**Hand-over after the visit: small tube fitting for an analyser builder**

The customer builds bench analysers and small pneumatic units. They need a straight fitting that takes soft tube from a threaded port. The fittings they buy now often snap when a tube is knocked or tugged during service.

**What it must fit**
- Port: 1/4-28 UNF-2B, at least 6.35 mm of full thread, countersunk 90 degrees to between 6.9 and 7.4 mm at the mouth. The drilled floor is not finished.
- Tube: soft PVC, 1.59 mm bore, 3.18 mm outside.
- Tools: 5/16 in spanners and sockets, set to 0.3 N m.
- Covers pass close over the ports, so the fitting may stand no more than 11 mm out of the port face.

**What it must do**
- Carry air, water and buffers at 7 bar without leaking. The fitting itself must stand three times that.
- Pass 100 ml/min of water with no more than 0.1 bar lost.
- Let a fitter push the tube on by hand, with 25 N at most. There is no room for a clamp.
- Hold the dry tube against a straight pull of 15 N.
- Survive 15 N sideways at its open end, from any side.
- Work from -23 to 66 °C, and stand flushing with 70% ethanol.

**Business**
They and two similar builders would take 1,000,000 a year together. It is a cheap item, bought by the bag and replaced rather than repaired, so cost matters a great deal. Processes and suppliers are open.

The designer's answer:

## What the port and the tube demand

Three loads set the sizes:

- **Pressure.** On a seal of 7.4 mm, 7 bar pushes the fitting out with 0.7 × 43 mm² = 30 N, and 21 bar with 90 N.
- **Tightening.** 0.3 N m passes through a small threaded neck.
- **Side pull.** 15 N acts at the open end, the longest lever on the fitting.

The tube's 1.59 mm bore keeps the barb's stem thin, while the flow target keeps its passage wide. The stem is therefore weak, which explains the snapped fittings.

## Sealing without a floor

A straight thread does not seal, so something else must.

| Option | Result |
|---|---|
| Seal on the port's floor | The floor is unfinished, and the stud would have to reach past 6.35 mm of thread |
| O-ring at the mouth | Seals well, but adds a million second parts a year and another material to clear for the fluids |
| Cone on the countersink's rim | No extra part; chosen |

The cone is 120 degrees included against the port's 90, so it touches only at the rim and the clamp force acts on a narrow ring. The unbroken cone runs from 6.3 to 7.85 mm diameter, which covers every rim from 6.9 to 7.4 mm. With friction near 0.2, 0.3 N m clamps with 180 to 190 N, twice the 90 N while the joint is fresh.

The stud reaches 4.3 to 4.5 mm into the port. Its thread has a 6.2 mm crest and a 5.69 mm pitch diameter, both inside class 2A.

## Keeping the stem from snapping

| Option | Stress at 15 N sideways | Result |
|---|---|---|
| Bare stem, 1.85 mm shank | 15 N × 3.6 mm / 0.55 mm³ = 98 MPa | Breaks or bends for good |
| Ring round the barb, on two legs | About 25 MPa in the legs | Chosen |

Moist nylon yields near 45 MPa at room temperature. A much thicker shank would leave no step behind the barb.

The ring is 6.35 mm outside, and its mouth is level with the barb's nose. A tube pulled sideways bends until it leans on the ring, and the legs then carry most of the load into the hexagon. The stem takes the rest, a share that needs testing. The worst pull is the one that bends the legs across their 1.1 mm thickness. Each leg then takes 7.5 N over half the 2.6 mm window, on a section modulus of about 0.45 mm³. That gives 22 MPa, plus 3 MPa from overturning. The legs flare into the hexagon with a 0.7 mm radius.

The ring is narrower than the hexagon, so a socket still passes over it.

## A barb that holds without a clamp

The barb's edge is 2.4 mm, which stretches the tube's bore by 51%. An edge of 1.3 times the bore would go on more easily, but is estimated to hold only about 9 N. At 2.4 mm the estimate is 18.5 N dry, with 21 N to push the tube home. Both need testing.

The cone starts at 1.6 mm with a 0.2 mm nose radius, so it enters the tube, and runs straight to a sharp back edge. Behind it the shank is 1.85 mm, a step of 0.27 mm a side for the tube to shrink into. The tube is still stretched by 16% there.

Over the edge the tube swells to √(3.18² − 1.59² + 2.4²) = 3.65 mm. The ring's bore is 4.0 mm at that point and widens to nearly 4.3 mm before its rounded mouth, so the tube has nearly 0.2 mm a side.

## How narrow the passage may be

At 100 ml/min a 1.0 mm bore runs at 2.1 m/s. Two velocity heads plus wall friction cost about 0.05 bar. A 0.8 mm bore would cost about 0.12 bar and miss the target. I take 1.0 mm at the nose, widening by 0.5 degrees a side. The thinnest shank wall is then 0.39 mm.

Past the stem the bore opens to 2.7 mm and reaches 3.0 mm at the threaded end. This thins the hexagon and stud and shortens the slender part of the core pin to 5.5 mm.

## One piece of nylon, moulded round two seals

A million a year at low cost calls for injection moulding. Turning would have to cut a barb inside a ring, one fitting at a time.

| Piece | Material | Process | Reason |
|---|---|---|---|
| Body, 1 off, 0.4 g | PA6, unfilled, white | Injection moulding, multi-cavity tool | Tough, cheap, stands ethanol |

Polypropylene costs less but yields near 30 MPa, and at far less when hot, which is too close to the legs' 25 MPa. Acetal holds its size better but is more sensitive to notches, and this part has a thread and a sharp barb.

The main tooling choice is the direction of opening. A mould split along the whole length, with a core drawn out of the ring, is simpler, but leaves a seam across the sealing cone, and that seam is a leak path. I open the mould along the axis and add two side jaws, so that the barb's cone and the sealing cone are each formed by unbroken steel.

| Surface | Formed by | What it asks of the shape |
|---|---|---|
| Barb cone, inside of ring | Cavity half, unbroken | Tapered ring bore; 0.8 mm of steel at the tip between barb and ring |
| Shank, barb's back edge | Side jaws, through the windows | Two opposite windows 4.1 mm wide, meeting at the axis |
| Sealing cone | Unbroken steel ring in the core half | A 6.3 mm collar at its foot, so that the 6.2 mm thread passes through the ring on ejection |
| Thread, hexagon, pockets | Side jaws | Parting through two hexagon corners; all pockets open along one pull |
| Passage | One core pin | Draft of 0.5 and 1 degree, no joint inside |

The windows are essential: behind the barb's edge no steel moving along the axis could get out. The gate goes on a hexagon corner, clear of both seals.

## Thinning the hexagon

The hexagon is 7.85 mm across flats for the 5/16 in spanner. Left solid, it would be 2.5 to 3.1 mm thick round the bore, beside a 0.4 mm stem, and would sink and set the cooling time. Six pockets leave about 1.8 mm under the flat ones and ribs of 1.4 to 1.7 mm near the corners, where the spanner bears. The four pockets in the slanted flats have floors parallel to the parting plane, because pockets square to those flats would lock the jaws.

## Fitting it

There are no bought parts. The body leaves the mould complete. The fitter screws it in by hand until the cone seats, tightens it, then pushes the tube on. The tube goes last because the fitting has no swivel and would twist it.

## Check against the brief

| Target | Verdict |
|---|---|
| Port thread and depth | Met: class 2A, at most 4.5 mm deep |
| 11 mm out of the port | Met: 9.8 mm at most |
| 5/16 in spanner, 0.3 N m | Met at room temperature: 12 MPa shear and 12 MPa tension in the neck, about 24 MPa combined, against a yield near 45 MPa |
| Three times 7 bar | Met for the wall: 2.1 MPa gives 4.2 MPa in the thinnest shank, under a tenth of that yield |
| No leak at 7 bar | To be tested at both joints; the tube's own rating may be lower, so the buyer must be asked for it |
| 0.1 bar at 100 ml/min | Met: about 0.05 bar |
| Push on with 25 N | To be tested; estimate 21 N |
| Hold 15 N, dry | To be tested; estimate 18.5 N |
| 15 N sideways | To be tested: the legs see 25 MPa before any notch effect at the windows' sharp corners by the ring, the stem takes a share until the tube reaches the ring, and nylon is weaker at 66 °C. The legs must first be worked out at the hot, wet yield; if they fall short, they need more thickness and those corners a radius |
| -23 to 66 °C, ethanol | To be tested |
| Low cost at 1,000,000 a year | Not costed; tool and piece prices are still to be worked out |

Weak spots, all still open but the last:

- A wet tube may hold only 4 to 7 N, against 0.7 × 4.5 mm² = 3.2 N of pressure load. Silicone tube may swell off below 7 bar. A tube that blows off can spray ethanol or buffer into someone's eyes, so before release the barb must be shown by test to hold a wet tube at 7 bar and 66 °C.
- Nylon relaxes when hot and wet, so the port joint may need retightening. The clamp force left after hot, wet ageing must be measured before release; if the joint leaks, it needs the O-ring. Bleach and acids attack nylon, so the buyer has to say how acid the buffers are.
- In a 6.9 mm countersink the collar clears by only 0.03 mm a side when the cone first touches, and may rub as it beds in. First articles are leak-tested in that port; if the collar holds the cone off, it must be made shorter.
- The fitting does not seal in a port without a countersink.

design.py (build123d, millimetres) builds the pieces and their assembly, and ends with product, the parts list, where each made piece names the folder of its shop programs. Its other words: bodies: what moves as one, the first standing still; order: each copy with the way it comes from, and how far; stands: false if it is held, hung or bolted down; mounted: what a wall, door or bench holds; yearly: how many are made in a year; spec: the ratings, loads, sizes and flows of such a product.

FILE: design.py
"""Straight nylon adapter: 1/4-28 UNF male thread to a shrouded barb for 1/16 in tube."""
from math import ceil, cos, radians, tan

from build123d import *


# The body's axis is Z, with z = 0 on the hexagon's front face and the barb toward -Z. The mould's jaws draw along Y.
DRAFT = 1
OVERLAP = 0.2  # of features that grow out of each other

# Hexagon. Its back is the seamless cone that seals on the rim of the port's countersink, which beds into the nylon.
# The port is tapped 1/4-28 UNF-2B, 6.35 deep or more, and countersunk 90 degrees to 6.9 to 7.4; it needs no floor.
HEX_FLATS = 7.85  # for a 5/16 in spanner
HEX_EDGE_LENGTH = 3.6
CONE_ANGLE = 120  # included, front chamfer and sealing cone alike
COLLAR_D, COLLAR_LENGTH = 6.3, 0.1  # at the cone's foot, clear of the countersink; the thread's seams end here

# Thread 1/4-28 UNF class 2A, right hand, with round crests and roots; it clamps the cone and does not seal
THREAD_D = 6.2  # the class allows 6.16 to 6.32
PITCH_D = 5.69  # the middle of the class, 5.65 to 5.73
ROOT_D, ROOT_R = 5.2, 0.12
PITCH = 0.907
FLANK_ANGLE = 60
RIDGE_FROM = 4.15  # on the +X side, under the sealing cone
RIDGE_SINK = 0.01  # of its foot into the stud
THREAD_END = 8.9
THREAD_END_D = 5.0

# Six pockets core out the hexagon, three from each jaw
POCKET_FROM = 1.0
POCKET_LENGTH = 2.05
FLAT_POCKET_WIDTH = 3.0
FLAT_POCKET_FLOOR_D = 6.3
FLAT_POCKET_DRAFT = 10
WEDGE_POCKET_FLOOR = 0.85  # from the parting plane
WEDGE_POCKET_WALL = 2.95  # from the axis
WEDGE_POCKET_DRAFT = 5

# Shroud: a ring on two legs, with a window on each side
SHROUD_D = 6.35
SHROUD_LENGTH = 5.2
SHROUD_ROOT_R = 0.7
RIM_R = 0.2
MOUTH_D = 4.3
MOUTH_R = 0.4
RING_BORE = 4.0  # at the windows
WINDOW_LENGTH = 2.6
WINDOW_WIDTH = 4.1
WINDOW_CORNER_R = 0.6
WINDOW_DRAFT = 2

# Barb for soft tube of 1/16 in bore and 1/8 in outside; its nose is level with the shroud's mouth
NOSE_D = 1.6
NOSE_R = 0.2
BARB_D = 2.4  # the lead-in cone runs straight on to this sharp edge, which stretches the tube's bore by half
SHANK_D = 1.85  # the tube shrinks onto it behind the edge, and stays stretched
SHANK_ROOT_D = 2.3
SHANK_TAPER_LENGTH = 1.6
SHANK_ROOT_R = 0.4

# Passage, formed by one core pin from the threaded end
BORE_D = 1.0  # narrowest at the nose
BORE_DRAFT = 0.5
REAR_BORE_D = 3.0
FUNNEL_FROM, FUNNEL_TO, FUNNEL_R = 0.3, 1.2, 0.6  # cores out the hexagon's front

# Use
WORKING_BAR = 7
PULL_OFF = 18.5  # N, soft tube
RUN_IN, NIP = 4 * 360, 30  # degrees by hand until the cone seats, then by spanner to 300 N mm and 190 N
TUBE_TRAVEL = SHROUD_LENGTH - SHANK_ROOT_R


def slope(angle):
    return tan(radians(angle))


def cone_rise(from_d, to_d):
    """Length of the hexagon's cones between two diameters."""
    return (from_d - to_d) / 2 / slope(CONE_ANGLE / 2)


HEX_CORNERS = HEX_FLATS / cos(radians(30))
HEX_EDGE_TO = cone_rise(HEX_CORNERS, HEX_FLATS) + HEX_EDGE_LENGTH
COLLAR_FROM = HEX_EDGE_TO + cone_rise(HEX_CORNERS, COLLAR_D)
THREAD_FROM = COLLAR_FROM + COLLAR_LENGTH
POCKET_MIDDLE = POCKET_FROM + POCKET_LENGTH / 2
BARB_LENGTH = SHROUD_LENGTH - WINDOW_LENGTH
FLOOR_RISE = HEX_FLATS / 2 * slope(DRAFT)  # the windows' floor falls by its draft from the parting to the flats
AXIS_HEIGHT = HEX_CORNERS / 2


def half_section(*points):
    """An outline of (diameter, z) points, to be revolved."""
    return Polygon(*[(d / 2, z) for d, z in points], align=None)


def corner(sketch, d, z):
    return sketch.vertices().sort_by_distance((d / 2, z))[0]


def side_core(x, z, width, length, start, draft, rear_r=0):
    """A drafted opening along +Y, width x length about (x, z) at y = start, out to the hexagon's flat."""
    with BuildPart() as core:
        for y in (start, HEX_FLATS / 2):
            with BuildSketch(Plane.XZ.offset(-y)) as section:
                with Locations((x, z)):
                    Rectangle(width + 2 * (y - start) * slope(draft), length + 2 * (y - start) * slope(DRAFT))
                if rear_r:
                    fillet(section.vertices().group_by(Axis.Y)[-1], rear_r)
        loft(ruled=True)
    return core.part


def threaded_stud():
    tip_d = PITCH_D + PITCH / 2 / slope(FLANK_ANGLE / 2)
    foot_d = ROOT_D - 2 * RIDGE_SINK
    flank, foot = (tip_d - foot_d) / 2 * slope(FLANK_ANGLE / 2), (PITCH - RIDGE_SINK) / 2
    with BuildPart() as ridge:
        with BuildLine():
            turn = Helix(PITCH, PITCH, PITCH_D / 2)
        with BuildSketch(Plane.XZ) as vee:
            half_section((tip_d, 0), (foot_d, flank), (foot_d, foot), (foot_d - OVERLAP, 0), (foot_d, -foot), (foot_d, -flank))
            fillet(corner(vee, tip_d, 0), (tip_d - THREAD_D) / 2)
            fillet([corner(vee, foot_d, flank), corner(vee, foot_d, -flank)], ROOT_R)
        sweep(path=turn, is_frenet=True)
    with BuildPart() as stud:
        with BuildSketch(Plane.XY.offset(POCKET_MIDDLE)):
            Circle(ROOT_D / 2)
        extrude(amount=THREAD_END)
        for k in range(ceil((THREAD_END - RIDGE_FROM) / PITCH)):
            add(Pos(Z=RIDGE_FROM + k * PITCH) * ridge.part)
        with BuildSketch(Plane.XZ):
            half_section((0, 0), (THREAD_END_D + 2 * THREAD_END, 0), (THREAD_END_D, THREAD_END), (0, THREAD_END))
        revolve(axis=Axis.Z, mode=Mode.INTERSECT)
    return stud.part


def pockets():
    start = FLAT_POCKET_FLOOR_D / 4
    width = FLAT_POCKET_WIDTH - 2 * (HEX_FLATS / 2 - start) * slope(FLAT_POCKET_DRAFT)
    with BuildPart() as part:
        add(side_core(0, POCKET_MIDDLE, width, POCKET_LENGTH, start, FLAT_POCKET_DRAFT))
        Cylinder(FLAT_POCKET_FLOOR_D / 2, THREAD_END, mode=Mode.SUBTRACT)
        for side in (1, -1):
            add(side_core(side * HEX_CORNERS / 2, POCKET_MIDDLE, HEX_CORNERS - 2 * WEDGE_POCKET_WALL, POCKET_LENGTH,
                          WEDGE_POCKET_FLOOR, WEDGE_POCKET_DRAFT))
        mirror(about=Plane.XZ)
    return part.part


def windows():
    """Both windows; their steel also forms the barb's back edge."""
    with BuildPart() as part:
        add(side_core(0, -(WINDOW_LENGTH + FLOOR_RISE) / 2, WINDOW_WIDTH, WINDOW_LENGTH - FLOOR_RISE, 0, WINDOW_DRAFT, WINDOW_CORNER_R))
        mirror(about=Plane.XZ)
    return part.part


def passage():
    funnel_neck = BORE_D + 2 * (SHROUD_LENGTH + FUNNEL_FROM) * slope(BORE_DRAFT), FUNNEL_FROM
    funnel_rim = REAR_BORE_D - 2 * (THREAD_END - FUNNEL_TO) * slope(DRAFT), FUNNEL_TO
    with BuildPart() as part:
        with BuildSketch(Plane.XZ) as section:
            half_section((0, -SHROUD_LENGTH), (BORE_D, -SHROUD_LENGTH), funnel_neck, funnel_rim, (REAR_BORE_D, THREAD_END), (0, THREAD_END))
            fillet([corner(section, *funnel_neck), corner(section, *funnel_rim)], FUNNEL_R)
        revolve(axis=Axis.Z)
    return part.part


def make_body():
    with BuildPart() as body:
        # Hexagon, with its front chamfer, sealing cone and collar
        with BuildSketch():
            RegularPolygon(HEX_CORNERS / 2, 6)
        extrude(amount=THREAD_END)
        over_d = HEX_CORNERS + OVERLAP
        with BuildSketch(Plane.XZ):
            half_section((0, 0), (HEX_FLATS, 0), (over_d, cone_rise(over_d, HEX_FLATS)),
                         (over_d, HEX_EDGE_TO - cone_rise(over_d, HEX_CORNERS)), (COLLAR_D, COLLAR_FROM),
                         (COLLAR_D, THREAD_FROM), (0, THREAD_FROM + cone_rise(COLLAR_D, 0)))
        revolve(axis=Axis.Z, mode=Mode.INTERSECT)
        add(threaded_stud())
        add(pockets(), mode=Mode.SUBTRACT)

        # Shroud, flared into the hexagon, with the barb cone inside it
        with BuildSketch(Plane.XZ) as shroud:
            half_section((0, OVERLAP), (0, -SHROUD_LENGTH), (NOSE_D, -SHROUD_LENGTH),
                         (BARB_D, -WINDOW_LENGTH), (BARB_D, OVERLAP - WINDOW_LENGTH), (RING_BORE, OVERLAP - WINDOW_LENGTH),
                         (MOUTH_D, -SHROUD_LENGTH), (SHROUD_D, -SHROUD_LENGTH), (SHROUD_D, 0), (HEX_FLATS, 0))
            fillet(corner(shroud, NOSE_D, -SHROUD_LENGTH), NOSE_R)
            fillet(corner(shroud, MOUTH_D, -SHROUD_LENGTH), MOUTH_R)
            fillet(corner(shroud, SHROUD_D, -SHROUD_LENGTH), RIM_R)
            fillet(corner(shroud, SHROUD_D, 0), SHROUD_ROOT_R)
        revolve(axis=Axis.Z)
        add(windows(), mode=Mode.SUBTRACT)

        # Shank, flared into the windows' floor
        floor = (SHANK_ROOT_D / 2 + SHANK_ROOT_R) * slope(DRAFT) - FLOOR_RISE
        with BuildSketch(Plane.XZ) as shank:
            half_section((0, -WINDOW_LENGTH - OVERLAP), (SHANK_D, -WINDOW_LENGTH - OVERLAP), (SHANK_D, -SHANK_TAPER_LENGTH),
                         (SHANK_ROOT_D, floor), (SHANK_ROOT_D + 2 * SHANK_ROOT_R, floor), (0, OVERLAP))
            fillet(corner(shank, SHANK_ROOT_D, floor), SHANK_ROOT_R)
        revolve(axis=Axis.Z)
        add(passage(), mode=Mode.SUBTRACT)
    return body.part


if __name__ == "__main__":
    assembly = Compound(children=[
        Location((0, 0, AXIS_HEIGHT), (0, 90, 0)) * make_body(),  # Body-1
    ])

ON_HEXAGON = {"grip": "Body-1", "at": [POCKET_FROM / 2, -HEX_FLATS / 2, AXIS_HEIGHT], "hold": "the port's block",
              "mate": "1/4-28 UNF tapped port, countersunk 90 degrees to 6.9 to 7.4",
              "by": ["thread friction in the port", "sealing cone on the port's countersink"], "source": "worked"}
ON_BARB = {"at": [-SHROUD_LENGTH, 0, AXIS_HEIGHT], "mate": "soft tube 1/16 x 1/8 in", "hold": "Body-1",
           "by": ["stretch and friction of the tube on the barb"], "source": "worked for soft PVC of 10 MPa, friction 0.8"}

product = {
    "name": "Straight nylon adapter, 1/4-28 UNF to shrouded 1/16 in hose barb",
    "yearly": 1000000,
    "pieces": {"Body": {"folder": "body", "material": "PA6", "finish": "white plastic",
                        "threads": [{"male": True, "d": THREAD_D, "pitch": PITCH, "from": [0, 0, THREAD_FROM], "to": [0, 0, THREAD_END]}]}},
    "bodies": {"fitting": ["Body-1"]},
    "order": [{"put": ["Body-1"]}],
    "stands": False,
    "mounted": ["Body-1"],
    "spec": {
        "size": [SHROUD_LENGTH + THREAD_END, HEX_FLATS, HEX_CORNERS],
        "grams": 0.4,
        "mates": [["Body-1", "1/4-28 UNF"]],  # the plain thread standard; the fitting is for countersunk ports, not flat-bottom ones
        "wetted": ["Body-1"],
        "meets": ["water", "ethanol"],
        "range_c": [-23, 66],
        "bar": WORKING_BAR,
        "loads": [{"in": "Body-1", "bar": WORKING_BAR},
                  {"on": "Body-1", "newtons": PULL_OFF, "way": [-1, 0, 0], "at": [-WINDOW_LENGTH, -BARB_D / 2, AXIS_HEIGHT]},
                  {"on": "Body-1", "newtons": PULL_OFF, "way": [0, -1, 0], "at": [-SHROUD_LENGTH, -MOUTH_D / 2 - MOUTH_R, AXIS_HEIGHT]}],
        "flows": [{"of": "water", "bar": WORKING_BAR, "bore": BORE_D,
                   "in": [THREAD_END - OVERLAP, 0, AXIS_HEIGHT], "out": [OVERLAP - SHROUD_LENGTH, 0, AXIS_HEIGHT]}],
        "acts": [
            {"act": "fitting nut", **ON_HEXAGON, "from": 0, "to": RUN_IN + NIP,
             "curve": [[0, 5], [RUN_IN, 20], [RUN_IN + NIP / 2, 140], [RUN_IN + NIP, 300]]},
            {"act": "hose on barb", **ON_BARB, "from": 0, "to": TUBE_TRAVEL,
             "curve": [[0, 0], [BARB_LENGTH / 2, 5], [BARB_LENGTH, 12], [TUBE_TRAVEL - 0.5, 17], [TUBE_TRAVEL, 21]]},
            {"act": "pull hose off", **ON_BARB, "from": TUBE_TRAVEL, "to": 0,
             "curve": [[TUBE_TRAVEL, 0], [TUBE_TRAVEL - 0.2, PULL_OFF], [BARB_LENGTH, 9], [BARB_LENGTH / 2, 3], [0, 0]]},
            {"act": "unscrew fitting", **ON_HEXAGON, "from": RUN_IN + NIP, "to": 0,
             "curve": [[RUN_IN + NIP, 240], [RUN_IN + NIP / 2, 110], [RUN_IN, 20], [0, 5]]},
        ],
    },
}
